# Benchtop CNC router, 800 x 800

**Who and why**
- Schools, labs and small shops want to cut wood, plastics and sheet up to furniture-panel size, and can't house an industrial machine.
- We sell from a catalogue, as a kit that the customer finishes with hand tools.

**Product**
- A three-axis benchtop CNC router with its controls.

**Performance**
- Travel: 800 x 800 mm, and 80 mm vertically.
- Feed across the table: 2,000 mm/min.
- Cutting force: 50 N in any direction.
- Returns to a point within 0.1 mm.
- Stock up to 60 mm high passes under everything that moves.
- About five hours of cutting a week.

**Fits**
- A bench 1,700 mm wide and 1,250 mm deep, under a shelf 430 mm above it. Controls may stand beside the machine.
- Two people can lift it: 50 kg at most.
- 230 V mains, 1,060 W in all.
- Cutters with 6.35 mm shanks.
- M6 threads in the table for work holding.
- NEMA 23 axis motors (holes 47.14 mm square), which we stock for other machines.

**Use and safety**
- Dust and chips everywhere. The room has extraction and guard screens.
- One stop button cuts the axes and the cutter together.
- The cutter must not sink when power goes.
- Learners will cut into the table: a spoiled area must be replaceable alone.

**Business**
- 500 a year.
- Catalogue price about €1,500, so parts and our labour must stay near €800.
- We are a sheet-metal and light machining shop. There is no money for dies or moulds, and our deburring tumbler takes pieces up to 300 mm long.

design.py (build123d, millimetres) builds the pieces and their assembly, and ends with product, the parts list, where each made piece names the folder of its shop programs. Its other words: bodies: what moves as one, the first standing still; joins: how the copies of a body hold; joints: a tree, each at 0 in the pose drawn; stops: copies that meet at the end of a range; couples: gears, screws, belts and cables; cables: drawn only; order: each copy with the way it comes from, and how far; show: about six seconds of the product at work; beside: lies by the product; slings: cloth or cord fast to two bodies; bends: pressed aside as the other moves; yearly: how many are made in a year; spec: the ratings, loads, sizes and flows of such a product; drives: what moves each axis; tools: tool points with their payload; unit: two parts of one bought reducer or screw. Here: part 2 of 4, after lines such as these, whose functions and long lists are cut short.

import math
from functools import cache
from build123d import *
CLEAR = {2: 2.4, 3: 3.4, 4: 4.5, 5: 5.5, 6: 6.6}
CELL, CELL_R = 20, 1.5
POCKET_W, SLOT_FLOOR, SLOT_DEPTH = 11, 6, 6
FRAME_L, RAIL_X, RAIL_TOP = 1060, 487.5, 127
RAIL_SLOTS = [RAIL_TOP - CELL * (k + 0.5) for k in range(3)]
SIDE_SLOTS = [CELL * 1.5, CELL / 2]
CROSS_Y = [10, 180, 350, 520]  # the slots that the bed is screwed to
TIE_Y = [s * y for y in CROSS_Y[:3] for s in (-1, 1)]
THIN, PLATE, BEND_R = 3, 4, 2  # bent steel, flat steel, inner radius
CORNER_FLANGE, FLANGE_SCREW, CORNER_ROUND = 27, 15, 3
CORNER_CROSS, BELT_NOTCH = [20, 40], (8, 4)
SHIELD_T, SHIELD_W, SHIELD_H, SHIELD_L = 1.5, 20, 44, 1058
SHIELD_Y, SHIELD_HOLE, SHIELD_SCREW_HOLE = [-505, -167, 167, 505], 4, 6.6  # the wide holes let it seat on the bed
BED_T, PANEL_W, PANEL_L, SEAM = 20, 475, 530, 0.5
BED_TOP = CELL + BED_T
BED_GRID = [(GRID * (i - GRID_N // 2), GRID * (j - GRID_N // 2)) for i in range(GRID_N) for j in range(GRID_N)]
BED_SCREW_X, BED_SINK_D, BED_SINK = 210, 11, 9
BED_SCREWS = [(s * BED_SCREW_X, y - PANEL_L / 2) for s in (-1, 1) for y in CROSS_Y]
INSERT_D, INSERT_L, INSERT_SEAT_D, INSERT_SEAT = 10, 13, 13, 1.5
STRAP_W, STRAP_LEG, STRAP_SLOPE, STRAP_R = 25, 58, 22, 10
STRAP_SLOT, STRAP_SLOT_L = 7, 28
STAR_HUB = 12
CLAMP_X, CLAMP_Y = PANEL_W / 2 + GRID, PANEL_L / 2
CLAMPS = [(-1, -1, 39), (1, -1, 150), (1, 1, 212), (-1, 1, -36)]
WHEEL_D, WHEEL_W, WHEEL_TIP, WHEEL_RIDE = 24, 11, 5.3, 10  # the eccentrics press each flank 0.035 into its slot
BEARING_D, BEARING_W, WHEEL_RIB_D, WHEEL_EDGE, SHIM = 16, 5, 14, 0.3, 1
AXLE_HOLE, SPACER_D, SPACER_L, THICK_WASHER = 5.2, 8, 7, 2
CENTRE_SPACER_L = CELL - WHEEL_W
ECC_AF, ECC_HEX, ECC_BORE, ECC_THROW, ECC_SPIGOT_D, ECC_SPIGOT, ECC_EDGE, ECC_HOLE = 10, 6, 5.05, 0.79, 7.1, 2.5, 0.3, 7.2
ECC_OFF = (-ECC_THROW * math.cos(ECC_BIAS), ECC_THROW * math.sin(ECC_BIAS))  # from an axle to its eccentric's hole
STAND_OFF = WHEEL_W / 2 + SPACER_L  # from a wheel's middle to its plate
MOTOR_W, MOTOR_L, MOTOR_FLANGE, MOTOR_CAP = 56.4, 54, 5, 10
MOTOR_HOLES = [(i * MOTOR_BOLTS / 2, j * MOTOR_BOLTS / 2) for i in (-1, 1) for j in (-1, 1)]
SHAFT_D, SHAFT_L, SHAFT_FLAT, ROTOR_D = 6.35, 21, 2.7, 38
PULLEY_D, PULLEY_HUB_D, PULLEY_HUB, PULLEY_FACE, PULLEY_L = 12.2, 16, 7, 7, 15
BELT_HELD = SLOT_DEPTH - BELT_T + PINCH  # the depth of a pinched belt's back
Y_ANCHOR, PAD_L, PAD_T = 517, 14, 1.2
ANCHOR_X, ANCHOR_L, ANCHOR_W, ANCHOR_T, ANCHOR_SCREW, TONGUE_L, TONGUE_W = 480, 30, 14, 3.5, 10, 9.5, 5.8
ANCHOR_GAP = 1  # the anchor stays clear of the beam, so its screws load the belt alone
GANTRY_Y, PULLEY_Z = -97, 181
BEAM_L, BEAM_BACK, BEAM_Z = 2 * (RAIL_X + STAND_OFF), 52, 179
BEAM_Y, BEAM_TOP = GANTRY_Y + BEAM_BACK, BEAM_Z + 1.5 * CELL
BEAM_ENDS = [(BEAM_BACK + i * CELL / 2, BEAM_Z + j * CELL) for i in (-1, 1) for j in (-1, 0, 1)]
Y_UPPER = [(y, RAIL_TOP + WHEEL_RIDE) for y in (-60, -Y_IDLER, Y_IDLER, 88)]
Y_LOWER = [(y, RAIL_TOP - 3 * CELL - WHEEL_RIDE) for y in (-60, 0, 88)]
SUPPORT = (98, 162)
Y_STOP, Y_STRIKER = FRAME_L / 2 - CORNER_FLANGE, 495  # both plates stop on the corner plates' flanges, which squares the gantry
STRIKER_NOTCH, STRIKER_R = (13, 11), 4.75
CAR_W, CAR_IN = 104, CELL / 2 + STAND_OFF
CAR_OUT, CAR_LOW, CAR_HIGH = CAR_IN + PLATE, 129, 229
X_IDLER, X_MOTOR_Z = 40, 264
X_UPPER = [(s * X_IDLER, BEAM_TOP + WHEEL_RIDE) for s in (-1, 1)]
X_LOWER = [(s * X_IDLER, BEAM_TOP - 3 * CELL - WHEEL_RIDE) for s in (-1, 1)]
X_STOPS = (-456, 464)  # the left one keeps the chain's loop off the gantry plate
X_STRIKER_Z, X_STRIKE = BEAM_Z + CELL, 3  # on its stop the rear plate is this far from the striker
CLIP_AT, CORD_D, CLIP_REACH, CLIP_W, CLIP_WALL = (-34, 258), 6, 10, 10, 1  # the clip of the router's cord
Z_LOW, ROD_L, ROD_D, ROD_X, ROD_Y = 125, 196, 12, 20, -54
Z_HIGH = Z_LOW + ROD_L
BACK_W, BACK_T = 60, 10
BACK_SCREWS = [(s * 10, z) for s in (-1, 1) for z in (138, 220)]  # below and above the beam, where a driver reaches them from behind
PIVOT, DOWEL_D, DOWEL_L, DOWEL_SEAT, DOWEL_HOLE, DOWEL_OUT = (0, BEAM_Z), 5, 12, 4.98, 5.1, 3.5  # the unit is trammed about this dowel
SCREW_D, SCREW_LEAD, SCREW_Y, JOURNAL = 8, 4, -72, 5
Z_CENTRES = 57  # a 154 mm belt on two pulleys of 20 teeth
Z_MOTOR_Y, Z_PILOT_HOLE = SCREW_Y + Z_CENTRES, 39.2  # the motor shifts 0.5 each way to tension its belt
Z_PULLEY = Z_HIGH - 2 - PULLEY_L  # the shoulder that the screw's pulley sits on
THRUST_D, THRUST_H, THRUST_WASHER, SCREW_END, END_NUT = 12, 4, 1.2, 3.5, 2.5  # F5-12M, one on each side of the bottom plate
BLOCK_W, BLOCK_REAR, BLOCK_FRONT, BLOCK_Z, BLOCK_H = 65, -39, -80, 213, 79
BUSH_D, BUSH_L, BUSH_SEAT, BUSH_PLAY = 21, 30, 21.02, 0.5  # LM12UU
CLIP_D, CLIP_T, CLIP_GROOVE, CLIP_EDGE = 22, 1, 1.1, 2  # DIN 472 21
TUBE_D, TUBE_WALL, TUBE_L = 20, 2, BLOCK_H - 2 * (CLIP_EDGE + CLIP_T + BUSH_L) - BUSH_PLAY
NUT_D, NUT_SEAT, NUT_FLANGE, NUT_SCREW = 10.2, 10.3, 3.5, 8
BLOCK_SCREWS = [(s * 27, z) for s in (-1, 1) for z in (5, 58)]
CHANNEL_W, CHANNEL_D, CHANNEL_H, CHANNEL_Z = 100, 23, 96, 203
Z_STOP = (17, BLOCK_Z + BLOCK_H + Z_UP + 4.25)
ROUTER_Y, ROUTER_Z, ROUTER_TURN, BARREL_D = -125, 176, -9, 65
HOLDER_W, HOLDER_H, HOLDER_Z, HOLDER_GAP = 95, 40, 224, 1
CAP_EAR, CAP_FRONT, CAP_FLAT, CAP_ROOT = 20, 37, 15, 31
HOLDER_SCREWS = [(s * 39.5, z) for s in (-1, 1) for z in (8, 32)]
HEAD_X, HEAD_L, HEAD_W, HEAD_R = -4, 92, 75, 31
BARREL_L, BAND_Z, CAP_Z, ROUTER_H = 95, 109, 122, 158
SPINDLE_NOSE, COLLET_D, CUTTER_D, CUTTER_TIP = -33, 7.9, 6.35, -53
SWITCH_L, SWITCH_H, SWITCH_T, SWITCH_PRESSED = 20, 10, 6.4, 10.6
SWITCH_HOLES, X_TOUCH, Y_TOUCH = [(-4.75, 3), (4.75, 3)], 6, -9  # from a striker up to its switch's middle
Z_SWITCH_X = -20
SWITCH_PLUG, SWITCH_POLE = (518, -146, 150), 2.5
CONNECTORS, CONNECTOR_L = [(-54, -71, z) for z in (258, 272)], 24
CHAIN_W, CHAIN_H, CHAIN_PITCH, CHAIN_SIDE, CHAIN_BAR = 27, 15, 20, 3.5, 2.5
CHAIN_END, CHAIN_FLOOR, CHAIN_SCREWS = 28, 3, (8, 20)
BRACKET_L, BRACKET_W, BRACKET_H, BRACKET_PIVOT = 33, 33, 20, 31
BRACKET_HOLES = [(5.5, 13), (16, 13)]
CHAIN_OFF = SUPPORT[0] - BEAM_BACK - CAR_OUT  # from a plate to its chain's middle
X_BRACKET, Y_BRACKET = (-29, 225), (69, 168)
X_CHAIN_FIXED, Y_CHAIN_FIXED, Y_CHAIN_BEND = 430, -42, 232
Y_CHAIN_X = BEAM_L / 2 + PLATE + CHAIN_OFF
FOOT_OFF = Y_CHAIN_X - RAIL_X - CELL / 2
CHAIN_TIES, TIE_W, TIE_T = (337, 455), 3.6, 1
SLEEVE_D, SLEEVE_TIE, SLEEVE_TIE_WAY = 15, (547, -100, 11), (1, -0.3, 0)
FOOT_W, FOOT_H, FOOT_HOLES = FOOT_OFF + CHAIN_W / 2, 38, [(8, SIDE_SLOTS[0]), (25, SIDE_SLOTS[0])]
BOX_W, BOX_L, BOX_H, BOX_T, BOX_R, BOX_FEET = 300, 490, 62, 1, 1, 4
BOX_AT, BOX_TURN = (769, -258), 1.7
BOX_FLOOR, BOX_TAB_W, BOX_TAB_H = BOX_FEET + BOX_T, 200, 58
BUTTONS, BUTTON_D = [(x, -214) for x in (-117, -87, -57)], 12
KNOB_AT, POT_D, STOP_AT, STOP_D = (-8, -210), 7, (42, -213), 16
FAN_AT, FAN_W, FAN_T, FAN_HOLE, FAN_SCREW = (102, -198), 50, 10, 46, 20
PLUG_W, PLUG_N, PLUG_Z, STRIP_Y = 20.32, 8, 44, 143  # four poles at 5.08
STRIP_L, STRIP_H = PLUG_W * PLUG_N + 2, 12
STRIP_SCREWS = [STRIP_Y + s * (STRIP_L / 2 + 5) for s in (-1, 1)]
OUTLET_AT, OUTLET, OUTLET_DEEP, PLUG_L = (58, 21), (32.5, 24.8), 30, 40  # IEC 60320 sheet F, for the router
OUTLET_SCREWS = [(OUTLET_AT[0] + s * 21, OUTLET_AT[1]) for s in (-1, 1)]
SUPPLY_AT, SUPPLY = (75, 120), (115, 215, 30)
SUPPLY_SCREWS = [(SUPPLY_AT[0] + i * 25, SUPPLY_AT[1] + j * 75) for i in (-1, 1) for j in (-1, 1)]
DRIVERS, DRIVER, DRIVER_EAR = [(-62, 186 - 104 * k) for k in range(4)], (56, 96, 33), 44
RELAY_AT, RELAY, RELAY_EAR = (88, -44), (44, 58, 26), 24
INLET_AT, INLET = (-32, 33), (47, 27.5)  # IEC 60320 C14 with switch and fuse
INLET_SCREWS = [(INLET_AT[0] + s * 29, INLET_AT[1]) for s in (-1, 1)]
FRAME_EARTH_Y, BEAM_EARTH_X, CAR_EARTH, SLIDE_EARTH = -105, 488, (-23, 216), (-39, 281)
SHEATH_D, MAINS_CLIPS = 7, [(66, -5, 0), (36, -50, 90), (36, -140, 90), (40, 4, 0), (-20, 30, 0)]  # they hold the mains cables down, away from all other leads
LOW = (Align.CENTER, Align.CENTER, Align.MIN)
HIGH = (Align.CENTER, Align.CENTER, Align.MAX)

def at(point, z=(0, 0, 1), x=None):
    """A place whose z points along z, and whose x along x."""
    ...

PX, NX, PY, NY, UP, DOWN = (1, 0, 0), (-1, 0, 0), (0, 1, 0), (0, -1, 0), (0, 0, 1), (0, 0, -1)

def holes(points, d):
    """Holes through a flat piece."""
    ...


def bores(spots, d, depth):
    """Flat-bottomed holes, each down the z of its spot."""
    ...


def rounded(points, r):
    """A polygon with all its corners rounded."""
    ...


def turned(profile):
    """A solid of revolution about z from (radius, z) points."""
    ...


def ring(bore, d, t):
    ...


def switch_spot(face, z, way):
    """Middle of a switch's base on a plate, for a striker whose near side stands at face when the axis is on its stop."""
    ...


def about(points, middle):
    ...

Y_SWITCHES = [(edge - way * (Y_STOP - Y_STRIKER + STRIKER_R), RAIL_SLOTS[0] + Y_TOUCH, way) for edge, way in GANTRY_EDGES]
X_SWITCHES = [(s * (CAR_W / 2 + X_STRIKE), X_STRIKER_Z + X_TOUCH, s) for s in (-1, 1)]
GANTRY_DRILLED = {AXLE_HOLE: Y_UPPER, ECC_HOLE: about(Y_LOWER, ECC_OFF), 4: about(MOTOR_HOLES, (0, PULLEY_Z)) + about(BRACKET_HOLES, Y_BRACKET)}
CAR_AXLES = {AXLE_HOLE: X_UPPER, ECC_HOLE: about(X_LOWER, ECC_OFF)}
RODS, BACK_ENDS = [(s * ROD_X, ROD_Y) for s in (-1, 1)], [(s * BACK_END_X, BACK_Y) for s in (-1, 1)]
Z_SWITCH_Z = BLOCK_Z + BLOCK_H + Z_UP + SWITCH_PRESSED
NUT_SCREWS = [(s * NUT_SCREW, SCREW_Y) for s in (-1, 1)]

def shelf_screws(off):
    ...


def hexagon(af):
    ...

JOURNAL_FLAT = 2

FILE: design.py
# ---------------------------------------------------------------- bought: trim router, about the foot of its barrel

def head(rows, wall=0):
    """The router's head through (z, how far the outline stands in)."""
    with BuildPart() as p:
        for z, less in rows:
            with BuildSketch(Plane.XY.offset(z)):
                with Locations((HEAD_X, 0)):
                    RectangleRounded(HEAD_L - 2 * (less + wall), HEAD_W - 2 * (less + wall), HEAD_R - less - wall)
        loft(ruled=True)
    return p.part


BRUSH_Z, BRUSH_D, BRUSH_BOSS, CORD_Z, DIAL_X, FIELD_D, ARMATURE_D = 111, 12, 16, 135, 24, 58, 33
BRUSHES = [at((HEAD_X, s * HEAD_W / 2, BRUSH_Z), (0, s, 0)) for s in (-1, 1)]
ROCKER, ROCKER_AT = (12, 17, 8), at((HEAD_X + HEAD_L / 2, 0, 133), PX)
CAP_ROWS = [(CAP_Z, 0), (134, 0), (150, 3.5), (ROUTER_H, 9)]
SKIRT = [(-32, CAP_Z), (-26, CAP_Z - 2.5), (8, CAP_Z - 2.5), (14, CAP_Z)]
CAP_PANELS = [[(-29, 126), (10, 126), (19, 146), (-17, 146)], [(15, 126), (32, 126), (32, 146), (24, 146)], [(-47, 143), (-39, 132), (-32, 132), (-22, 149), (-27, 149), (-36, 139), (-43, 149)]]


def make_router_barrel():
    r = BARREL_D / 2
    with BuildPart() as p:
        add(turned([(0, -11), (13, -11), (17, 0), (r - 3, 0), (r, 3), (r, BARREL_L), (r + 3.5, BARREL_L + 7), (0, BARREL_L + 7)]))
        add(head([(BARREL_L + 5, 4), (BAND_Z - 2, 0.5), (BAND_Z, 0.5)]))
        bores([at((0, 0, BAND_Z))], FIELD_D, BAND_Z - 12)
        Hole(6.03)
        bores(BRUSHES, BRUSH_BOSS, 6)
        with Locations((0, -r, 4)):
            Box(7, 1.6, 46, align=LOW, mode=Mode.SUBTRACT)
        with PolarLocations(23, 6, start_angle=0):
            Cylinder(3.5, 13, align=LOW, mode=Mode.SUBTRACT)
    return p.part


def skin(outlines, rows, deep):
    """What outlines in x and z cut from the head's two sides, to a depth."""
    with BuildPart() as p:
        for outline in outlines:
            extrude(Plane.XZ * outline, HEAD_W, both=True)
        add(head(rows), mode=Mode.INTERSECT)
        add(head(rows, deep), mode=Mode.SUBTRACT)
    return p.part


def skirt():
    """The cap's edge dips into the brush housing on both sides."""
    with BuildSketch() as s:
        Polygon(*SKIRT, align=None)
    return skin([s.sketch], [(BAND_Z, 0), (CAP_Z, 0)], 3)


def make_router_brush_housing():
    with BuildPart() as p:
        add(head([(BAND_Z, 0), (CAP_Z, 0)]))
        with Locations(*BRUSHES):
            Cylinder(BRUSH_BOSS / 2, 6, align=HIGH)
        add(skirt(), mode=Mode.SUBTRACT)
        bores([at((0, 0, CAP_Z - 2))], FIELD_D, CAP_Z - BAND_Z)
        Hole(4.03)
        with PolarLocations(18, 6):
            Hole(6)
        bores(BRUSHES, BRUSH_D, 4)
    return p.part


def make_router_brush_cap():
    with BuildPart() as p:
        Cylinder(BRUSH_D / 2, 4, align=HIGH)
        Box(1.5, 10, 2, mode=Mode.SUBTRACT)
    return p.part


def make_router_cap():
    with BuildPart() as p:
        add(head(CAP_ROWS))
        add(skin([rounded(panel, 1) for panel in CAP_PANELS], CAP_ROWS, 1.2), mode=Mode.SUBTRACT)
        with Locations(at((HEAD_X - HEAD_L / 2 + 4, 0, CORD_Z), NX)):
            Cone(12.5, 11, 13, align=LOW)
        add(head([*CAP_ROWS[:3], (ROUTER_H - 3, 7)], 3), mode=Mode.SUBTRACT)
        add(skirt())
        with Locations(ROCKER_AT):
            Box(*ROCKER, align=HIGH, mode=Mode.SUBTRACT)
        with BuildSketch(Plane.XY.offset(ROUTER_H)):
            with Locations((HEAD_X - 5, 0)):
                with GridLocations(1, 5.5, 1, 9):
                    Rectangle(66, 2.8)
            with Locations((HEAD_X, 0)):
                RectangleRounded(HEAD_L - 24, HEAD_W - 24, HEAD_R - 12, mode=Mode.INTERSECT)
            with Locations((DIAL_X, 0)):
                Circle(18, mode=Mode.SUBTRACT)
            for x, r, rib in ((-44, 36, 4), (-76, 51, 2), (-44, 50, 2)):
                with Locations((x, 0)):
                    add(Circle(r + rib / 2, mode=Mode.PRIVATE) - Circle(r - rib / 2, mode=Mode.PRIVATE), mode=Mode.SUBTRACT)
        extrude(amount=-4, mode=Mode.SUBTRACT)
        bores([at((DIAL_X, 0, ROUTER_H))], 32, 1.5)
        with Locations((DIAL_X + 12, 0, ROUTER_H - 7)):
            Box(16, 16, 8, align=LOW, mode=Mode.SUBTRACT)
    return p.part


def make_router_dial():
    with BuildPart() as p:
        with BuildSketch(Plane.XY.offset(ROUTER_H - 7)):
            with Locations((DIAL_X + 4, 0)):
                Circle(10)
                with PolarLocations(10.3, 24):
                    Circle(0.7, mode=Mode.SUBTRACT)
            with Locations((DIAL_X + 12, 0)):
                Rectangle(16, 16, mode=Mode.INTERSECT)
        extrude(amount=5)
    return p.part


def make_router_switch():
    """A rocker in its frame; z = 0 is the head's face."""
    w, length, deep = ROCKER
    with BuildPart() as p:
        Box(w, length, deep, align=HIGH)
        with BuildSketch(Plane.YZ):
            Polygon((-6.5, 0), (6.5, 0), (6.5, 2.5), (0, 0.8), (-6.5, 0.8), align=None)
        extrude(amount=w / 2 - 1.5, both=True)
    return p.part


def make_router_lock():
    with BuildPart() as p:
        with BuildSketch():
            with Locations((8, -25)):
                RectangleRounded(12, 11, 3)
        extrude(amount=-9)
    return p.part


GUARD = [((HEAD_X - HEAD_L / 2 - 9, 0, CORD_Z), NX, 8), ((-80, 3, CORD_Z - 3), (-1, 0.2, -0.15), 6.5), ((-112, 17, CORD_Z - 6), (-1, 0.7, 0.1), 5.2)]


def make_router_cord_guard():
    with BuildPart() as p:
        for point, way, r in GUARD:
            with BuildSketch(Plane(point, x_dir=Vector(way).cross(Vector(UP)), z_dir=way)):
                Circle(r)
        loft()
    return p.part


def make_router_field():
    with BuildPart() as p:
        with Locations((0, 0, 42)):
            add(ring(ARMATURE_D + 1, FIELD_D, 45))
        with Locations(*[(s * 19, 0, 42) for s in (-1, 1)]):
            Box(10, 20, 45, align=LOW, mode=Mode.SUBTRACT)
    return p.part


def make_router_armature():
    """Shaft, fan, laminations and commutator."""
    with BuildPart() as p:
        r = ARMATURE_D / 2
        add(turned([(0, -14), (6, -14), (6, 12.1), (9, 12.1), (9, 18), (26, 18), (26, 20), (6, 20), (6, 34), (r - 3, 34), (r, 42), (r, 87), (r - 3, 96), (6, 96), (6, 104), (11, 104), (11, 119.9), (4, 119.9), (4, 124), (0, 124)]))
        with PolarLocations(18, 10):
            with Locations((0, 0, 20)):
                Box(15, 1.2, 9, align=LOW)
    return p.part


def make_router_collet_nut():
    with BuildPart() as p:
        add(turned([(0, SPINDLE_NOSE), (7, SPINDLE_NOSE), (10, SPINDLE_NOSE + 4), (10, -14), (0, -14)]))
        extrude(Plane.XY.offset(-14) * hexagon(20.5), 8, dir=DOWN)
        Hole(COLLET_D / 2)
    return p.part


def make_router_collet():
    """Four sprung jaws, which the nut draws onto the shank."""
    with BuildPart() as p:
        with Locations((0, 0, SPINDLE_NOSE)):
            add(ring(CUTTER_D - 0.04, COLLET_D, -14 - SPINDLE_NOSE))
            for turn in (0, 90):
                Box(COLLET_D, 0.6, 15, rotation=(0, 0, turn), align=LOW, mode=Mode.SUBTRACT)
    return p.part


def make_cutter():
    return turned([(0, CUTTER_TIP), (0.3, CUTTER_TIP), (1.6, CUTTER_TIP + 5), (1.6, SPINDLE_NOSE - 6), (CUTTER_D / 2, SPINDLE_NOSE - 3), (CUTTER_D / 2, -14), (0, -14)])


# ---------------------------------------------------------------- bought: chains and switches

def drag_chain(route, screws):
    """Links along a route in x and z; both end pieces point to +x, with their floors down."""
    count = round(route.length / CHAIN_PITCH)
    pins = [route @ (k / count) for k in range(count + 1)]
    links = [Location((a + b) / 2, math.degrees(math.atan2((b - a).Y, (b - a).X))) for a, b in zip(pins, pins[1:])]
    with BuildSketch() as side:
        with Locations(*links):
            Rectangle(CHAIN_PITCH - 2.5, CHAIN_H)
        with Locations(*pins):
            Circle(CHAIN_H / 2 - 1.2)
        with Locations(pins[0], pins[-1]):
            Polygon((0, -CHAIN_H / 2), (CHAIN_END, -CHAIN_H / 2), (CHAIN_END, -1), (8, CHAIN_H / 2), (0, CHAIN_H / 2), align=None)
        with Locations(*pins):
            Circle(2, mode=Mode.SUBTRACT)
    with BuildSketch() as bars:
        with Locations(*links):
            with Locations(*[(0, s * (CHAIN_H - CHAIN_BAR) / 2) for s in (-1, 1)]):
                Rectangle(11, CHAIN_BAR)
        with Locations(*[(q.X + CHAIN_END / 2, q.Y + (CHAIN_FLOOR - CHAIN_H) / 2) for q in (pins[0], pins[-1])]):
            Rectangle(CHAIN_END, CHAIN_FLOOR)
    with BuildPart() as p:
        for s in (-1, 1):
            extrude(Plane.XZ.offset(s * CHAIN_W / 2) * side.sketch, CHAIN_SIDE, dir=(0, s, 0))
        extrude(Plane.XZ * bars.sketch, CHAIN_W / 2 - CHAIN_SIDE, both=True)
        for q, size in zip((pins[0], pins[-1]), screws):
            bores([at((q.X + u, 0, q.Y - CHAIN_H / 2 + CHAIN_FLOOR)) for u in CHAIN_SCREWS], CLEAR[size], CHAIN_FLOOR)
    return p.part


X_CHAIN_LOW = SUPPORT[1] + CELL / 2 + CHAIN_H / 2
X_CHAIN_END = (X_BRACKET[0] - BRACKET_PIVOT, X_BRACKET[1] + THIN + CHAIN_H / 2)
Y_CHAIN_END = (GANTRY_Y + Y_BRACKET[0] + BRACKET_PIVOT, Y_BRACKET[1] + THIN + CHAIN_H / 2)


@cache
def x_chain_route():
    with BuildLine() as route:
        run = Line((X_CHAIN_FIXED, X_CHAIN_LOW), (-245, X_CHAIN_LOW))
        bend = TangentArc(run @ 1, (-257, 250), tangent=(-1, 0))
        Spline(bend @ 1, (-182, 268), X_CHAIN_END, tangents=[bend % 1, (1, -0.1)])
    return Wire(route.edges())


@cache
def y_chain_route():
    """Along -y: it lies on the table, and rises to the gantry."""
    with BuildLine() as route:
        ramp = Spline((-Y_CHAIN_FIXED, THIN + CHAIN_H / 2), (-Y_CHAIN_FIXED - 80, CHAIN_H / 2 + 0.3), tangents=[(-1, 0), (-1, 0)])
        run = Line(ramp @ 1, (-Y_CHAIN_BEND, (ramp @ 1).Y))
        bend = TangentArc(run @ 1, (-Y_CHAIN_BEND, Y_CHAIN_END[1]), tangent=(-1, 0))
        Line(bend @ 1, (-Y_CHAIN_END[0], Y_CHAIN_END[1]))
    return Wire(route.edges())


def make_x_drag_chain():
    return drag_chain(x_chain_route(), (5, 3))


def make_y_drag_chain():
    return drag_chain(y_chain_route(), (3, 3))


def cable_tie(section, head):
    """Drawn tight round a section, along z, and cut off at its head."""
    with BuildPart() as p:
        with BuildSketch():
            offset(section, TIE_T)
            add(section, mode=Mode.SUBTRACT)
        extrude(amount=TIE_W / 2, both=True)
        with Locations(head):
            Box(4, 5, TIE_W + 2, align=(Align.MIN, Align.CENTER, Align.CENTER))
    return p.part


def make_chain_tie():
    """Round the support, about its middle, and the chain that lies on it."""
    side = [(CELL / 2, -CELL / 2), (CELL / 2, CELL / 4), (CHAIN_W / 2, CELL / 2), (CHAIN_W / 2, CELL / 2 + CHAIN_H)]
    with BuildSketch() as s:
        Polygon(*side, *[(-x, y) for x, y in side[::-1]], align=None)
    return cable_tie(s.sketch, (CHAIN_W / 2, (CELL + CHAIN_H) / 2))


def make_sleeve_tie():
    with BuildSketch() as s:
        Circle(SLEEVE_D / 2)
    return cable_tie(s.sketch, (SLEEVE_D / 2, 0))


CLIP_AXIS = (-CLIP_REACH, CORD_D / 2 + CLIP_WALL)


def make_cord_clip():
    """A P-clip; its two tabs lie on y = 0 under one screw, and the cord runs along z."""
    with BuildPart() as p:
        with BuildSketch():
            with Locations(CLIP_AXIS):
                Circle(CORD_D / 2 + CLIP_WALL)
            with Locations((-CLIP_REACH, 0)):
                Rectangle(CLIP_REACH + 4.5, 2 * CLIP_WALL, align=(Align.MIN, Align.MIN))
            with Locations(CLIP_AXIS):
                Circle(CORD_D / 2, mode=Mode.SUBTRACT)
        extrude(amount=CLIP_W / 2, both=True)
        bores([at((0, 2 * CLIP_WALL, 0), PY)], CLEAR[4], 2 * CLIP_WALL)
    return p.part


def make_limit_switch():
    with BuildPart() as p:
        Box(SWITCH_L, SWITCH_H, SWITCH_T, align=(Align.CENTER, Align.MIN, Align.CENTER))
        with Locations(*[(x, -2) for x in (-8, 0, 8)]):
            Box(0.6, 4, 3)
        holes(SWITCH_HOLES, CLEAR[2])
    return p.part


def make_switch_lever():
    with BuildPart() as p:
        with BuildSketch():
            Polygon((-9, SWITCH_H), (-7, SWITCH_H), (-7, SWITCH_H + 0.3), (10, 13.5), (10, 13.8), (-9, SWITCH_H + 0.3), align=None)
        extrude(amount=2, both=True)
    return p.part


def make_switch_plug():
    """Its lead runs along z."""
    with BuildPart() as p:
        Box(11, 9, 12)
        Hole(1.25)
        bores([at((s * SWITCH_POLE, 4.5, 0), PY) for s in (-1, 1)], 3.5, 2)
    return p.part


def make_lead_connector():
    """A mated pair along z, with its latch."""
    with BuildPart() as p:
        Box(8, 6, CONNECTOR_L)
        with Locations((0, 0, 3)):
            Box(9.5, 7.5, 12)
        with Locations((0, 4.2, -1)):
            Box(4, 2.5, 12)
        Hole(1.25)
    return p.part


# ---------------------------------------------------------------- bought: in the control box

def make_push_button():
    with BuildPart() as p:
        add(turned([(0, -16), (BUTTON_D / 2, -16), (BUTTON_D / 2, 0), (7.5, 0), (7.5, 1), (5.5, 2.5), (4.5, 2.5), (4.5, 2), (4.2, 2), (4.2, 4), (0, 4.6)]))
        with Locations((-3, 0, -16), (3, 0, -16)):
            Box(0.6, 2.5, 5, align=HIGH)
    return p.part


def make_potentiometer():
    return turned([(0, -10), (8.5, -10), (8.5, -BOX_T), (POT_D / 2, -BOX_T), (POT_D / 2, 5), (3, 5), (3, 14), (0, 14)])


def make_knob():
    with BuildPart() as p:
        add(turned([(7, 1), (11.5, 1), (11.5, 6), (9.5, 6), (8.5, 16), (0, 16), (0, 14), (2.99, 14), (2.99, 6), (7, 6)]))
        with PolarLocations(9.8, 12):
            with Locations((0, 0, 6)):
                Cylinder(1.2, 10, align=LOW, mode=Mode.SUBTRACT)
    return p.part


def make_knob_rim():
    return turned([(11.5, 1), (15, 1), (15, 4.5), (13.5, 6), (11.5, 6)])


def make_stop_switch():
    with BuildPart() as p:
        add(turned([(0, -28), (STOP_D / 2, -28), (STOP_D / 2, 0), (10, 0), (10, 5), (6, 6), (6, 12), (0, 12)]))
        with Locations((-4, 0, -28), (4, 0, -28)):
            Box(0.6, 4.8, 6, align=HIGH)
    return p.part


def make_stop_head():
    with BuildPart() as p:
        add(turned([(0, 12), (6, 12), (6, 10), (12.5, 10), (12.5, 17), (10, 19.5), (0, 20.5)]))
        with PolarLocations(13.1, 18):
            Hole(1.1)
    return p.part


BOOT_ENTRY, BOOT_STRETCH = -37, 0.06


def make_stop_boot():
    """Stretched over the switch's body, it covers both tags; the sheathed cable enters at its side."""
    r, bore = STOP_D / 2, STOP_D / 2 / (1 + BOOT_STRETCH)
    with BuildPart() as p:
        add(turned([(0, -43), (r + 1.5, -43), (r + 1.5, -18), (bore, -18), (bore, -41.5), (0, -41.5)]))
        bores([at((0, r + 1.5, BOOT_ENTRY), PY)], SHEATH_D, 4)
    return p.part


FAN_CORNERS = [(i * FAN_SCREW, j * FAN_SCREW) for i in (-1, 1) for j in (-1, 1)]


def make_fan():
    with BuildPart() as p:
        with BuildSketch():
            RectangleRounded(FAN_W, FAN_W, 3)
            Circle(FAN_HOLE / 2 + 1, mode=Mode.SUBTRACT)
            Circle(11)
            with PolarLocations(17, 7):
                Rectangle(16, 1.5, rotation=25)
        extrude(amount=-FAN_T)
        holes(FAN_CORNERS, CLEAR[3])
    return p.part


def make_fan_grille():
    with BuildPart() as p:
        with BuildSketch():
            RectangleRounded(FAN_W, FAN_W, 1.5)
            for r in (22.5, 18.5, 14.5, 10.5):
                Circle(r, mode=Mode.SUBTRACT)
                Circle(r - 2.6)
            with PolarLocations(14, 8):
                Rectangle(20, 1.4)
            Circle(4, mode=Mode.SUBTRACT)
        extrude(amount=3)
        holes(FAN_CORNERS, CLEAR[3])
    return p.part


PLUGS = [PLUG_W * ((PLUG_N - 1) / 2 - k) for k in range(PLUG_N)]


def make_terminal_strip():
    """z = 0 is the wall's inner face, and z points out of the box."""
    with BuildPart() as p:
        with Locations((0, 0, BOX_T + 1)):
            Box(STRIP_L, STRIP_H, 14, align=HIGH)
        Box(STRIP_L + 18, STRIP_H, 6, align=HIGH)
        with Locations(*[(x, 0, BOX_T + 1) for x in PLUGS]):
            Box(PLUG_W - 2, 7, 7, align=HIGH, mode=Mode.SUBTRACT)
        holes([(y - STRIP_Y, 0) for y in STRIP_SCREWS], 3)
    return p.part


def make_terminal_plug():
    with BuildPart() as p:
        Box(PLUG_W - 0.4, 13, 8, align=LOW)
        Box(PLUG_W - 2, 7.06, 7, align=HIGH)
        poles = [PLUG_W / 4 * (k - 1.5) for k in range(4)]
        bores([at((x, 2, 8)) for x in poles], 3.4, 2)
        bores([at((x, -6.5, 4), NY) for x in poles], 3, 4)
    return p.part


SHROUD, SHROUD_L, SHROUD_WALL = (29, 21), 15, 2.5


def make_router_outlet():
    """z = 0 is the wall's outer face; a cover with a cable entry shuts in its terminals."""
    with BuildPart() as p:
        with BuildSketch():
            RectangleRounded(50, 28, 5)
        extrude(amount=2.5)
        Box(OUTLET[0] - 0.6, OUTLET[1] - 0.6, OUTLET_DEEP, align=HIGH)
        with BuildSketch(Plane.XY.offset(2.5)):
            RectangleRounded(*SHROUD, 4)
            RectangleRounded(*[v - 2 * SHROUD_WALL for v in SHROUD], 2, mode=Mode.SUBTRACT)
        extrude(amount=-SHROUD_L, mode=Mode.SUBTRACT)
        bores([at((0, 0, -OUTLET_DEEP), DOWN)], SHEATH_D, 8)
        holes([(y - OUTLET_AT[0], 0) for y, _ in OUTLET_SCREWS], CLEAR[3])
    return p.part


def make_router_plug():
    """Its shroud points down from z = 0, and its grip holds the cord."""
    with BuildPart() as p:
        with BuildSketch():
            RectangleRounded(*[v - 0.4 for v in SHROUD], 4)
            RectangleRounded(*[v - 2 * SHROUD_WALL - 0.06 for v in SHROUD], 2, mode=Mode.SUBTRACT)
        extrude(amount=-SHROUD_L)
        for z, size, r in ((0, SHROUD, 4), (14, SHROUD, 4), (26, (13, 13), 6), (PLUG_L, (10, 10), 4.5)):
            with BuildSketch(Plane.XY.offset(z)):
                RectangleRounded(*size, r)
        loft(ruled=True)
        bores([at((0, 0, PLUG_L))], CORD_D, 20)
    return p.part


def make_mains_clip():
    """The cable runs along x."""
    with BuildPart() as p:
        Box(14, SHEATH_D + 2, 1, align=LOW)
        Box(6, SHEATH_D + 2, SHEATH_D + 1, align=LOW)
        bores([at((3, 0, 1 + SHEATH_D / 2), PX)], SHEATH_D, 6)
    return p.part


def make_mains_inlet():
    """z = 0 is the wall's outer face."""
    with BuildPart() as p:
        with BuildSketch():
            RectangleRounded(66, 31, 5)
        extrude(amount=2.5)
        Box(INLET[0] - 0.6, INLET[1] - 0.6, 24, align=HIGH)
        with Locations((-10, 0, 2.5)):
            Box(16.5, 24, 16, align=HIGH, mode=Mode.SUBTRACT)
        with Locations((14, 0, 2.5)):
            Box(11, 19, 3, align=LOW)
        holes([(y - INLET_AT[0], 0) for y, _ in INLET_SCREWS], CLEAR[3])
    return p.part


def make_power_supply():
    w, length, h = SUPPLY
    with BuildPart() as p:
        Box(w, length, h, align=LOW)
        with Locations((0, -length / 2, 14)):
            Box(w - 4, 30, h, align=LOW, mode=Mode.SUBTRACT)
        with Locations((0, 7 - length / 2, 14)):
            with GridLocations(9.5, 1, 10, 1):
                Box(1.2, 12, 8, align=LOW)
        with Locations((15, 55, h)):
            with PolarLocations(18, 6):
                Box(14, 10, 2, mode=Mode.SUBTRACT)
        bores([at((x - SUPPLY_AT[0], y - SUPPLY_AT[1], 0), DOWN) for x, y in SUPPLY_SCREWS], 4, 7)
    return p.part


def make_stepper_driver():
    w, length, h = DRIVER
    with BuildPart() as p:
        Box(w, length, 2, align=LOW)
        Box(w, length - 18, h, align=LOW)
        with Locations((0, 0, 6)):
            with GridLocations(6, 1, 8, 1):
                Box(3.5, length, 6, mode=Mode.SUBTRACT, align=LOW)
        holes([(0, s * DRIVER_EAR) for s in (-1, 1)], CLEAR[3] + 0.6)
    return p.part


def make_driver_terminals():
    with BuildPart() as p:
        with Locations((-DRIVER[0] / 2, 0, 20)):
            Box(11, 62, 12, align=(Align.MAX, Align.CENTER, Align.CENTER))
        bores([at((-DRIVER[0] / 2 - 6, 5.08 * (k - 5.5), 26)) for k in range(12)], 3.4, 2)
    return p.part


def make_relay():
    w, length, h = RELAY
    with BuildPart() as p:
        Box(w, length, h, align=LOW)
        with Locations(*[(0, s * length / 2, 2) for s in (-1, 1)]):
            Box(11, 20, h, align=LOW, mode=Mode.SUBTRACT)
        holes([(0, s * RELAY_EAR) for s in (-1, 1)], CLEAR[3] + 0.6)
    return p.part


def make_foot():
    return turned([(0, -BOX_FEET), (5.05, -BOX_FEET), (6, 0), (0, 0)])


# ---------------------------------------------------------------- where each copy stands, and how it gets there

places, bodies = {}, {"frame": []}
joins, joints, couples, groups, bends = [], [], [], [], []


def put(piece, body, *spots):
    """Places copies of a piece on a body, and gives their names."""
    first = len(places.setdefault(piece, []))
    places[piece] += spots
    names = [f"{piece}-{first + k + 1}" for k in range(len(spots))]
    bodies.setdefault(body, []).extend(names)
    return names


def step(names, way=None, travel=40):
    return {"put": names, "from": list(way), "travel": travel} if way else {"put": names}


def group(name, *steps):
    groups.append({"group": name, "steps": list(steps)})
    return ["@" + name]


def along(spot, z):
    return spot * Pos(0, 0, z)


def way_of(spot, sign=1, local=UP):
    return tuple(round(sign * v, 6) for v in (spot * Pos(local)).position - spot.position)


def join(these, that, how):
    joins.extend([this, that, how] for this in these)


def hinge(name, on, spot):
    joints.append({"name": name, "type": "hinge", "on": on, "moves": name, "at": list(spot.position), "axis": list(way_of(spot))})


def wheel(body, spot, track, axis):
    """A V wheel, bought with its two bearings and the shim between them; it rolls on its track."""
    name = f"wheel {len(places.get('Wheel', [])) + 1}"
    tyre = put("Wheel", name, spot)
    seats = [along(spot, -BEARING_W - SHIM / 2), along(spot, SHIM / 2)]
    hinge(name, body, spot)
    couples.append({"follows": name, "drive": axis, "between": [tyre[0], track], "friction": True})
    return tyre + put("Wheel bearing outer ring", name, *seats) + put("Wheel bearing inner ring", body, *seats) + put("Shim", body, along(spot, -SHIM / 2))


def wheels(body, spots, track, axis, way, travel=40):
    return [step(wheel(body, spot, track, axis), way, travel) for spot in spots]


def motor(name, body, spot, pulley_spot, wheel_piece="Pinion pulley"):
    """A stepper with its pulley; gives the group, stator and rotor, and the pulley."""
    case = [put(piece, body, spot)[0] for piece in ("Motor stator", "Motor front cap", "Motor rear cap", "Motor winding")]
    case += put("Motor bearing", body, along(spot, -7), along(spot, -52))
    rotor, pulley = put("Motor rotor", name, spot), put(wheel_piece, name, pulley_spot)
    grub = put("Pulley set screw, thread lock", name, pulley_spot * at((SHAFT_FLAT + 5, 0, PULLEY_HUB / 2), PX))
    hinge(name, body, spot)
    return group(name, step(case + rotor), step(pulley, way_of(spot), 25), step(grub, way_of(spot, local=PX), 12)), [case[0], rotor[0]], pulley[0]


def motor_screws(body, spot):
    return step(put("Motor screw, thread lock", body, *[spot * at((x, y, -MOTOR_FLANGE), DOWN) for x, y in MOTOR_HOLES]), way_of(spot, -1), 65)


def switch(body, face, normal, lever_way, length_way=DOWN):
    """A lever switch on a plate's face; gives its steps, its lever and its place."""
    middle = Vector(face) + Vector(normal) * SWITCH_T / 2
    spot = at(middle, tuple(Vector(length_way).cross(Vector(lever_way))), length_way)
    unit = put("Limit switch", body, spot) + put("Switch lever", body, spot)
    screws = put("Switch screw", body, *[at((spot * Pos(a, b)).position + Vector(normal) * SWITCH_T / 2, normal) for a, b in SWITCH_HOLES])
    return [step(unit, normal, 20), step(screws, normal, 20)], unit[1], spot


def sleeved_screw(body, spot):
    """A screw in a sleeve, set along a slot: a hard stop, or the striker of a switch. Gives its steps, nut, sleeve and screw."""
    washer, sleeve, bolt = put("Heavy washer", body, spot), put("Spacer", body, along(spot, THICK_WASHER)), put("Stop screw, thread lock", body, along(spot, THICK_WASHER + SPACER_L))
    return [step(n, way_of(spot), 25) for n in (washer, sleeve, bolt)], put("Slot nut", body, spot), sleeve[0], bolt[0]


def earth_lug(body, spot):
    return [step(put("Toothed earth lug", body, spot), way_of(spot), 12), step(put("Short button screw", body, along(spot, 1)), way_of(spot), 12)]


# Base frame and bed
cross = put("Cross member", "frame", *[at((0, s * y, CELL / 2), PX) for y in CROSS_Y[1:] for s in (-1, 1)])
cross += put("Middle member", "frame", at((0, 0, CELL / 2), PX))
PANELS = [(i * PANEL_W / 2, j * PANEL_L / 2) for j in (-1, 1) for i in (-1, 1)]
BED_FIX = [p for middle in PANELS for p in about(BED_SCREWS, middle)]
CORNERS = [(i, j) for j in (-1, 1) for i in (-1, 1)]
nuts = put("Slot nut", "frame", *[at((x, y, CELL)) for x, y in BED_FIX])
nuts += put("Slot nut", "frame", *[at((i * (RAIL_X - x), j * FRAME_L / 2, CELL / 2), (0, j, 0)) for i, j in CORNERS for x in CORNER_CROSS])
frame_steps = [step(cross), step(nuts, PX, 1000)]
# With its axis pushed against the stop, each striker is slid up until the lever is nearly flat, and tightened
y_strikers = [sleeved_screw("frame", at((RAIL_X + CELL / 2, j * Y_STRIKER, RAIL_SLOTS[0]), PX)) for j in (-1, 1)]
FOOT = at((RAIL_X + CELL / 2, Y_CHAIN_FIXED - BRACKET_PIVOT, 0), UP, NY)
FRAME_EARTH = at((RAIL_X + CELL / 2, FRAME_EARTH_Y, SIDE_SLOTS[0]), PX)
rails, rail_groups = put("Y rail", "frame", *[at((i * RAIL_X, 0, RAIL_SLOTS[1]), NY) for i in (-1, 1)]), []
for i, rail in zip((-1, 1), rails):
    out = (i, 0, 0)
    member = put("Side member", "frame", at((i * RAIL_X, 0, CELL), (0, i, 0), (-i, 0, 0)))
    ties = put("Tie screw", "frame", *[at((i * (RAIL_X + CELL / 2 - SLOT_DEPTH), y, CELL / 2), out) for y in TIE_Y])
    frame_steps += [step(member, out), step(ties, out)]
    nuts = put("Slot nut", "frame", *[at((i * (RAIL_X - CELL / 2), y, RAIL_SLOTS[2]), (-i, 0, 0)) for y in SHIELD_Y])
    rail_groups += group(f"rail {len(rail_groups) + 1}", step([rail]), step(nuts + [s[1][0] for s in y_strikers if i > 0], NY, 1100))
frame_steps.append(step(put("Slot nut", "frame", *[FOOT * at((-u, 0, z), PY) for u, z in FOOT_HOLES], FRAME_EARTH), NY, 1100))
for k, (x, y) in enumerate(PANELS):
    panel = put("Bed panel", "frame", Pos(x, y, CELL))
    inserts = put("Bed insert", "frame", *[Pos(u, v, CELL + INSERT_SEAT - 1) for u, v in about(BED_GRID, (x, y))])
    frame_steps.append(step(group(f"panel {k + 1}", step(panel), step(inserts, DOWN, 20)), UP))
frame_steps.append(step(put("Bed screw", "frame", *[Pos(x, y, BED_TOP - BED_SINK) for x, y in BED_FIX]), UP))

def corner(i, j):
    """The steps that fit a corner plate to the base, those that fit it to the rail, and the plate.

    Screws, washers and nuts are hung in its flange on the bench; they slide into the slots with it, and are tightened last."""
    end, out, inward, x, y = (0, j, 0), (i, 0, 0), (-i, 0, 0), i * RAIL_X, j * FRAME_L / 2
    face = lambda u, z, more=0: at((x - i * u, y + j * (THIN + more), z), end)
    side = lambda piece, off: put(piece, "frame", *[at((x + i * (CELL / 2 + off), y - j * FLANGE_SCREW, z), out) for z in RAIL_SLOTS[:3 if j > 0 else 2] + SIDE_SLOTS])
    plate = put("Corner plate left" if i == j else "Corner plate right", "frame", Location((x, y, 0), (0, 0, 90 + 90 * j)))
    hung = group(f"corner {CORNERS.index((i, j)) + 1}", step(plate), step(side("Flange screw, thread lock", BEND_R + THIN), out),
                 step(side("Heavy washer", 0), inward, 10), step(side("Slot nut", 0), inward, 10))
    low = [step(hung, end), step(put("End screw, thread lock", "frame", *[face(0, z) for z in SIDE_SLOTS]) + put("Button screw, thread lock", "frame", *[face(u, CELL / 2) for u in CORNER_CROSS]), end)]
    high = [step(put("Large washer", "frame", face(0, RAIL_SLOTS[0])), end)] if j < 0 else []
    high.append(step(put("End screw, thread lock", "frame", *[face(0, z, 1.2 * (j < 0 and z == RAIL_SLOTS[0])) for z in RAIL_SLOTS]), end))
    return low, high, plate[0]


corners = [corner(i, j) for i, j in CORNERS]

# Z slide
Z_AT = Pos(0, BEAM_Y, 0)
BLOCK, BLOCK_TOP = Z_AT * Pos(0, 0, BLOCK_Z), BLOCK_Z + BLOCK_H
SCREW_AT, CHANNEL_Y = Z_AT * Pos(0, SCREW_Y, 0), BLOCK_FRONT - THIN
block = put("Z block", "slide", BLOCK)
in_seats = lambda piece, z: put(piece, "slide", *[BLOCK * Pos(x, y, z) for x, y in RODS])
bushings = [in_seats("Linear bushing", CLIP_EDGE + CLIP_T + z) for z in (0, BUSH_L + TUBE_L)]
clips = [in_seats("Circlip", z) for z in (CLIP_EDGE, BLOCK_H - CLIP_EDGE - CLIP_T)]
join(clips[0] + clips[1], block[0], "snap")
z_screw, z_nut = put("Z screw", "Z screw", SCREW_AT), put("Z nut", "slide", along(SCREW_AT, BLOCK_TOP))
HOLDER, SLIDE_LUG = Z_AT * Pos(0, ROUTER_Y, HOLDER_Z), Z_AT * at((SLIDE_EARTH[0], BLOCK_FRONT, SLIDE_EARTH[1]), PY)
holder = put("Router clamp", "slide", HOLDER)
channel = group("channel", step(put("Slide channel", "slide", Z_AT * Pos(0, CHANNEL_Y, CHANNEL_Z))), step(holder, NY), *earth_lug("slide", SLIDE_LUG),
                step(put("Holder screw, thread lock", "slide", *[Z_AT * at((x, BLOCK_FRONT, HOLDER_Z + z), PY) for x, z in HOLDER_SCREWS]), PY))
slide = group("slide", step(block), step(clips[0], DOWN, 10), step(bushings[0], UP, 95), step(in_seats("Bushing spacer", CLIP_EDGE + CLIP_T + BUSH_L), UP, 65),
              step(bushings[1], UP), step(clips[1], UP, 10), step(z_screw + z_nut, UP, 190),
              step(put("Nut screw, thread lock", "slide", *[Z_AT * Pos(x, y, BLOCK_TOP + NUT_FLANGE) for x, y in NUT_SCREWS]), UP, 45),
              step(put("Z rod", "carriage", *[Z_AT * Pos(x, y, Z_LOW) for x, y in RODS]), UP, 190), step(channel, NY),
              step(put("Channel screw, thread lock", "slide", *[BLOCK * at((x, CHANNEL_Y, z), NY) for x, z in BLOCK_SCREWS]), NY))
hinge("Z screw", "carriage", along(SCREW_AT, Z_HIGH))


def thrust_bearing(spot):
    return step(put("Thrust bearing housing washer", "carriage", spot) + put("Thrust bearing shaft washer", "Z screw", spot), DOWN, 20)


# Z unit
car = lambda x, y, z, way: Z_AT * at((x, y, z), way, PX)
PULLEY_OUT, Z_MOTOR = SHAFT_L - PULLEY_L, Z_AT * at((0, Z_MOTOR_Y, Z_HIGH + PLATE), DOWN, NX)
SCREW_PULLEY, TOP_BEARING = (along(SCREW_AT, z) * Rot(180, 0, 0) for z in (Z_PULLEY + PULLEY_L, Z_HIGH + PLATE + 1))
z_motor, z_drive, z_pulley = motor("Z rotor", "carriage", Z_MOTOR, along(Z_MOTOR, PULLEY_OUT), "Motor pulley")
z_switch = switch("carriage", (Z_SWITCH_X, BEAM_Y - CAR_OUT - BACK_T, Z_SWITCH_Z), NY, DOWN, PX)
z_stop = put("Z stop screw, thread lock", "carriage", car(Z_STOP[0], -CAR_OUT - BACK_T, Z_STOP[1], NY))
back, dowel = put("Z back plate", "carriage", car(0, -CAR_OUT, 0, NY)), put("Dowel", "carriage", car(PIVOT[0], DOWEL_OUT - CAR_OUT, PIVOT[1], NY))
top_plate, screw_pulley = put("Z top plate", "carriage", Z_AT * Pos(0, 0, Z_HIGH)), put("Screw pulley", "Z screw", SCREW_PULLEY)
rings = put("Screw bearing outer ring", "carriage", TOP_BEARING) + put("Screw bearing inner ring", "Z screw", TOP_BEARING)
join(dowel, back[0], "press")
join(rings[:1], top_plate[0], "press")
join(rings[1:], z_screw[0], "press")  # a light push fit, which takes no thrust
rod_screws = lambda z, way: put("End screw, thread lock", "carriage", *[Z_AT * at((x, y, z), way) for x, y in RODS])
# The rods' screws are tightened with the slide at each end in turn, so that its bushings space the rods
z_unit = group(
    "Z unit", step(back), step(dowel, PY, 15), step(z_stop, NY), *z_switch[0], step(slide, NY, 70), thrust_bearing(along(SCREW_AT, Z_LOW)),
    step(put("Z bottom plate", "carriage", Z_AT * Pos(0, 0, Z_LOW - PLATE)), DOWN),
    step(put("Bottom plate screw, thread lock", "carriage", *[Z_AT * at((x, y, Z_LOW - PLATE), DOWN) for x, y in BACK_ENDS]), DOWN),
    step(rod_screws(Z_LOW - PLATE, DOWN), DOWN), thrust_bearing(SCREW_AT * at((0, 0, Z_LOW - PLATE), DOWN)),
    step(put("End play nut, thread lock", "Z screw", SCREW_AT * at((0, 0, Z_LOW - PLATE - THRUST_H), DOWN)), DOWN, 20), step(screw_pulley, UP),
    step(put("Pulley set screw, thread lock", "Z screw", SCREW_PULLEY * at((JOURNAL_FLAT + 5, 0, PULLEY_HUB / 2), PX)), PX),
    # the belt is laid slack round the screw's pulley; the motor's pulley has no flange, and slides down into the loop
    {"put": put("Z belt", "carriage", Z_AT * Pos(0, SCREW_Y + Z_CENTRES / 2, Z_PULLEY + PULLEY_L - PULLEY_HUB - PULLEY_FACE / 2)), "in_place": "wound"},
    step(group("Z top plate", step(top_plate), step(rings, UP, 12)), UP),
    step(rod_screws(Z_HIGH + PLATE, UP) + put("Top plate screw, thread lock", "carriage", *[Z_AT * Pos(x, y, Z_HIGH + PLATE - 0.1) for x, y in BACK_ENDS]), UP),
    step(z_motor, UP), motor_screws("carriage", Z_MOTOR))

# Carriage
front = put("Carriage front plate", "carriage", car(0, -CAR_IN, 0, NY))
rear = put("Carriage rear plate", "carriage", car(0, CAR_OUT, 0, NY))
X_AXLES = X_UPPER + X_LOWER
on_axles = lambda piece, y, way, axles=X_AXLES: put(piece, "carriage", *[car(x, y, z, way) for x, z in axles])
x_spacers = lambda j: on_axles("Spacer", j * CAR_IN, (0, -j, 0), X_UPPER) + on_axles("Wide spacer", j * CAR_IN, (0, -j, 0), X_LOWER)
x_outside = lambda j: on_axles("Thick washer", j * CAR_OUT, (0, j, 0), X_UPPER) + put(
    "Eccentric", "carriage", *[Z_AT * at((x, j * CAR_OUT, z), (0, j, 0), (-ECC_OFF[0], 0, -ECC_OFF[1])) for x, z in CAR_AXLES[ECC_HOLE]])
x_ends = lambda upper, lower, j: on_axles(upper, j * (CAR_OUT + THICK_WASHER), (0, j, 0), X_UPPER) + on_axles(lower, j * (CAR_OUT + ECC_HEX), (0, j, 0), X_LOWER)
x_wheels = lambda j: wheels("carriage", [car(x, j * CELL / 2, z, PY) for x, z in X_AXLES], "X beam-1", "X", PY, 70)
X_MOTOR = Z_AT * at((0, CAR_OUT, X_MOTOR_Z), NY, UP)
x_motor, x_drive, x_pulley = motor("X rotor", "carriage", X_MOTOR, along(X_MOTOR, PULLEY_OUT))
x_switches = [switch("carriage", (switch_spot(*s)[0], BEAM_Y + CAR_OUT, switch_spot(*s)[1]), PY, (s[2], 0, 0)) for s in X_SWITCHES]
X_SHELF = Z_AT * Pos(X_BRACKET[0], CAR_OUT, X_BRACKET[1])
CORD_CLIP = Z_AT * Pos(CLIP_AT[0], CAR_OUT + CENTRE_SPACER_L, CLIP_AT[1])  # a spacer sets it over the cord's lane in the chain
CAR_LUG = car(CAR_EARTH[0], CAR_OUT, CAR_EARTH[1], PY)


def chain_bracket(body, spot, piece="Chain bracket", leg_holes=BRACKET_HOLES, screws="Bracket screw, thread lock"):
    out = way_of(spot, local=PY)
    return [step(put(piece, body, spot), out), step(put(screws, body, *[spot * at((-u, THIN, z), PY) for u, z in leg_holes]), out)]


carriage = group(
    "carriage", step(front), step(x_outside(-1), NY), step(x_ends("Carriage axle", "Long carriage axle", -1), NY, 80),
    step(x_spacers(-1), PY, 70), *x_wheels(-1), step(on_axles("Centre spacer", -CENTRE_SPACER_L / 2, PY), PY, 70),
    *x_wheels(1), step(x_spacers(1), PY), step(rear, PY), step(x_outside(1), PY), step(x_ends("Lock nut", "Lock nut", 1), PY),
    *x_switches[0][0], *x_switches[1][0], *earth_lug("carriage", CAR_LUG), *chain_bracket("carriage", X_SHELF),
    step(put("Centre spacer", "carriage", car(CLIP_AT[0], CAR_OUT, CLIP_AT[1], PY)), PY),
    step(put("Cord clip", "carriage", CORD_CLIP), PY), step(put("Clip screw, thread lock", "carriage", CORD_CLIP * at((0, 2 * CLIP_WALL, 0), PY)), PY),
    step(x_motor, PY), motor_screws("carriage", X_MOTOR),
    step(z_unit, NY, 70), step(put("Back plate screw, thread lock", "carriage", *[car(x, -CAR_IN, z, PY) for x, z in BACK_SCREWS]), PY, 70))

# Gantry
X_BELT_Y, CHAIN_Y = BEAM_Y + CELL / 2, GANTRY_Y + SUPPORT[0]
ANCHOR_SCREWS = [s * ANCHOR_X + t * ANCHOR_SCREW for s in (-1, 1) for t in (-1, 1)]
X_RANGE = [x - math.copysign(SPACER_D + CAR_W, x) / 2 for x in X_STOPS]
x_stops = [sleeved_screw("gantry", at((x, BEAM_Y + CELL, BEAM_Z), PY)) for x in X_STOPS]
x_strikers = [sleeved_screw("gantry", at((end + face + way * STRIKER_R, BEAM_Y + CELL, X_STRIKER_Z), PY)) for end, (face, _, way) in zip(X_RANGE, X_SWITCHES)]
BEAM_LUG = at((BEAM_EARTH_X, BEAM_Y + CELL, X_STRIKER_Z), PY)
beam = put("X beam", "gantry", at((0, BEAM_Y, BEAM_Z), PX))
support = group("chain support", step(put("Chain support", "gantry", at((0, CHAIN_Y, SUPPORT[1]), PX))),
                step(put("Slot nut", "gantry", *[Pos(X_CHAIN_FIXED + u, CHAIN_Y, SUPPORT[1] + CELL / 2) for u in CHAIN_SCREWS]), PX, 100))
gantry_steps = [step(beam), step(carriage, PX, 650), step(x_stops[0][1] + x_strikers[0][1], NX, 60),
                step(x_stops[1][1] + x_strikers[1][1] + put("Slot nut", "gantry", BEAM_LUG), PX, 60), *x_stops[0][0], *x_stops[1][0]]
gantry_steps += [step(put("Tee nut", "gantry", *[Pos(x, X_BELT_Y, BEAM_TOP) for x in ANCHOR_SCREWS if x * s > 0]), (s, 0, 0), 50) for s in (-1, 1)]
y_drives, y_pulleys, gantry_plates = [], [], []
for i, rail, side in zip((-1, 1), rails, ("left", "right")):
    out, inward, inside = (i, 0, 0), (-i, 0, 0), i * BEAM_L / 2
    on = lambda axles, off, way, x=None: [at((inside + i * off, GANTRY_Y + y, z), way, x) for y, z in axles]
    Y_MOTOR = at((inside + i * PLATE, GANTRY_Y, PULLEY_Z), inward, (0, 0, i))
    y_motor, drive, pulley = motor(f"Y rotor {side}", "gantry", Y_MOTOR, along(Y_MOTOR, PULLEY_OUT))
    y_drives, y_pulleys = y_drives + [drive], y_pulleys + [pulley]
    gantry_plates += put("Switch gantry plate" if i > 0 else "Gantry plate", "gantry", at((inside + min(i, 0) * PLATE, GANTRY_Y, 0), PX))
    steps = [step(gantry_plates[-1:]),
             step(put("Spacer", "gantry", *on(Y_UPPER, 0, inward)) + put("Wide spacer", "gantry", *on(Y_LOWER, 0, inward)), inward),
             *wheels("gantry", on(Y_UPPER + Y_LOWER, -STAND_OFF, out), rail, "Y", inward),
             step(put("Eccentric", "gantry", *on(GANTRY_DRILLED[ECC_HOLE], PLATE, out, (0, -ECC_OFF[0], -ECC_OFF[1]))), out),
             step([n for piece, axles in (("Wheel axle", Y_UPPER), ("Long wheel axle", Y_LOWER)) for n in put(piece, "gantry", *on(axles, -SPACER_L - WHEEL_W, inward))], inward),
             step(put("Lock nut", "gantry", *on(Y_UPPER, PLATE, out), *on(Y_LOWER, PLATE + ECC_HEX, out)), out),
             step(y_motor, out), motor_screws("gantry", Y_MOTOR)]
    if i > 0:
        y_switches = [switch("gantry", (inside + PLATE, GANTRY_Y + switch_spot(*s)[0], switch_spot(*s)[1]), PX, (0, s[2], 0), UP) for s in Y_SWITCHES]
        steps += [*y_switches[0][0], *y_switches[1][0]]
        gantry_steps += [step(support, PX), step(put("End screw, thread lock", "gantry", at((-inside - PLATE, CHAIN_Y, SUPPORT[1]), NX)), NX)]
    gantry_steps += [step(group(f"{side} gantry end", *steps), out), step(put("End screw, thread lock", "gantry", *on(BEAM_ENDS + [SUPPORT] * (i > 0), PLATE, out)), out)]
Y_SHELF = at((BEAM_L / 2 + PLATE, GANTRY_Y + Y_BRACKET[0], Y_BRACKET[1]), UP, NY)
x_belt = put("X belt", "gantry", Pos(0, X_BELT_Y, BEAM_TOP)) + put("X belt loop", "carriage", Pos(0, X_BELT_Y, BEAM_TOP))
gantry = group("gantry", *gantry_steps, *x_strikers[0][0], *x_strikers[1][0], *earth_lug("gantry", BEAM_LUG), *chain_bracket("gantry", Y_SHELF),
               {"put": x_belt, "in_place": "threaded"}, step(put("Belt anchor", "gantry", *[Pos(s * ANCHOR_X, X_BELT_Y, BEAM_TOP + ANCHOR_GAP) for s in (-1, 1)]), UP, 8),
               step(put("Button screw, thread lock", "gantry", *[Pos(x, X_BELT_Y, BEAM_TOP + ANCHOR_GAP + ANCHOR_T) for x in ANCHOR_SCREWS]), UP, 10))

# The gantry rolls onto the rails from the front; belts, shields, chains, router and clamps follow
y_belts = [put(piece, "frame", at((i * RAIL_X, 0, RAIL_TOP), UP, PY)) + put("Y belt loop", "gantry", at((i * RAIL_X, GANTRY_Y, RAIL_TOP), UP, PY))
           for i, piece in ((-1, "Y belt left"), (1, "Y belt right"))]
on_anchors = lambda piece, j, z: put(piece, "frame", *[at((i * RAIL_X, j * Y_ANCHOR, RAIL_TOP + z), UP, PY) for i in (-1, 1)])
anchors = lambda j: [step(on_anchors("Tee nut", j, 0), NY, 570 + j * 530), step(on_anchors("Belt pad", j, -BELT_HELD), NY, 570 + j * 530)]
pinch = lambda piece, j, length: on_anchors(piece, j, PAD_T - BELT_HELD + length)
frame_steps += [*corners[2][0], *corners[3][0], step(rail_groups, NY, 60), *anchors(1), *corners[2][1], *corners[3][1],
                step(gantry, NY, 700), *anchors(-1), *corners[0][0], *corners[1][0], *corners[0][1], *corners[1][1], *y_strikers[0][0], *y_strikers[1][0],
                *[{"put": b, "in_place": "threaded"} for b in y_belts], step(pinch("Belt set screw, thread lock", -1, 5) + pinch("Button screw, thread lock", 1, 8), UP, 12)]
for i in (-1, 1):
    x = i * (RAIL_X - CELL / 2)
    frame_steps += [{"put": put("Chip shield", "frame", Location((x, 0, BED_TOP), (0, 0, 90 + 90 * i))), "path": [[-i * 70, 0, 0], [0, 0, 8], [0, -1100, 0]]},
                    step(put("Short button screw", "frame", *[at((x - i * SHIELD_T, y, RAIL_SLOTS[2]), (-i, 0, 0)) for y in SHIELD_Y]), (-i, 0, 0), 12)]
chain_screws = lambda body, spot, off: put("Chain screw", body, *[spot * Pos(-u, v, THIN + CHAIN_FLOOR) for u, v in shelf_screws(off)])
x_chain, y_chain = put("X drag chain", "carriage", Pos(0, CHAIN_Y, 0)), put("Y drag chain", "gantry", at((Y_CHAIN_X, 0, 0), UP, NY))
frame_steps += [*chain_bracket("frame", FOOT, "Chain foot", FOOT_HOLES, "Button screw, thread lock"), *earth_lug("frame", FRAME_EARTH), step(x_chain, PY, 80), step(y_chain, PX, 80),
                step(chain_screws("carriage", X_SHELF, CHAIN_OFF) + chain_screws("gantry", Y_SHELF, CHAIN_OFF) + chain_screws("frame", FOOT, FOOT_OFF)
                     + put("Button screw, thread lock", "gantry", *[Pos(X_CHAIN_FIXED + u, CHAIN_Y, SUPPORT[1] + CELL / 2 + CHAIN_FLOOR) for u in CHAIN_SCREWS]), UP, 15)]
chain_ties = put("Chain tie", "gantry", *[at((x, CHAIN_Y, SUPPORT[1]), PX) for x in CHAIN_TIES])
join(chain_ties, "Chain support-1", "tie")
frame_steps.append({"put": chain_ties + put("Sleeve tie", "frame", at(SLEEVE_TIE, SLEEVE_TIE_WAY, UP)), "in_place": "tied"})
# the connectors hang on their leads, which are drawn through them in one length
frame_steps += [step(put("Lead connector", "carriage", *[at(p, PY, UP) for p in CONNECTORS]), NX, 20), step(put("Switch plug", "gantry", at(SWITCH_PLUG, NY)), PX, 20)]

ROUTER = Z_AT * Pos(0, ROUTER_Y, ROUTER_Z) * Rot(0, 0, ROUTER_TURN)
router = [put(piece, "slide", ROUTER)[0] for piece in ("Router barrel", "Router field", "Router brush housing", "Router cap", "Router dial", "Router lock button", "Router cord guard")]
router += put("Router brush cap", "slide", *[ROUTER * spot for spot in BRUSHES]) + put("Router switch", "slide", ROUTER * ROCKER_AT)
armature, collet, collet_nut, cutter = (put(piece, "spindle", ROUTER) for piece in ("Router armature", "Router collet", "Router collet nut", "Cutter"))
clamp_cap = put("Clamp cap", "slide", HOLDER)
hinge("spindle", "slide", ROUTER)
join(cutter, collet[0], "clamp")
join(holder + clamp_cap, router[0], "clamp")
frame_steps += [step(router + armature + collet + collet_nut, NY, 90), step(clamp_cap, NY),
                step(put("Clamp screw", "slide", *[HOLDER * at((x, -CAP_EAR, z), NY) for x, z in HOLDER_SCREWS]), NY), step(cutter, DOWN, 20)]

SLOPE = math.radians(STRAP_SLOPE)
STRAP_BOLT = STRAP_R * math.sin(SLOPE) + STRAP_SLOT_L * math.cos(SLOPE) - 3.1  # the bolt lies at the slot's end, so the strap can't back off under its nut
STRAP_Z = BED_TOP - STRAP_R * math.cos(SLOPE) + STRAP_LEG * math.sin(SLOPE)
STAR_REACH = math.sqrt(STAR_HUB ** 2 - STRAP_SLOT ** 2) / 2
STAR_Z = STRAP_Z + (STRAP_R + PLATE) / math.cos(SLOPE) - (STRAP_BOLT - STAR_REACH) * math.tan(SLOPE)
CLAMP_SPOTS = [Location((i * CLAMP_X, j * CLAMP_Y, 0), (0, 0, turn)) for i, j, turn in CLAMPS]
frame_steps.append(step(put("Clamp strap", "frame", *[c * Pos(STRAP_BOLT, 0, STRAP_Z) for c in CLAMP_SPOTS]), UP))
for k, spot in enumerate(CLAMP_SPOTS):
    bolt = group(f"clamp bolt {k + 1}", step(put("Clamp bolt", "frame", along(spot, 100))), step(put("Star nut", "frame", along(spot, STAR_Z)), DOWN, 60))
    frame_steps.append(step(bolt, UP, 60))

# Control box
BOX = Location((*BOX_AT, 0), (0, 0, BOX_TURN))
box_way = lambda way: way_of(BOX, local=way)
box = lambda piece, *spots: put(piece, "frame", *[BOX * s for s in spots])
on_floor = lambda points, z=BOX_FLOOR, way=UP: [at((x, y, z), way) for x, y in points]
on_lid = lambda points, z=0, way=UP: [at((x, y, BOX_H + z), way) for x, y in points]
on_wall = lambda s, points, off=0, way=1: [at((s * (BOX_W / 2 + off), y, z), (s * way, 0, 0), (0, s, 0)) for y, z in points]
base, lid = box("Box base", Pos()), box("Box lid", Pos())
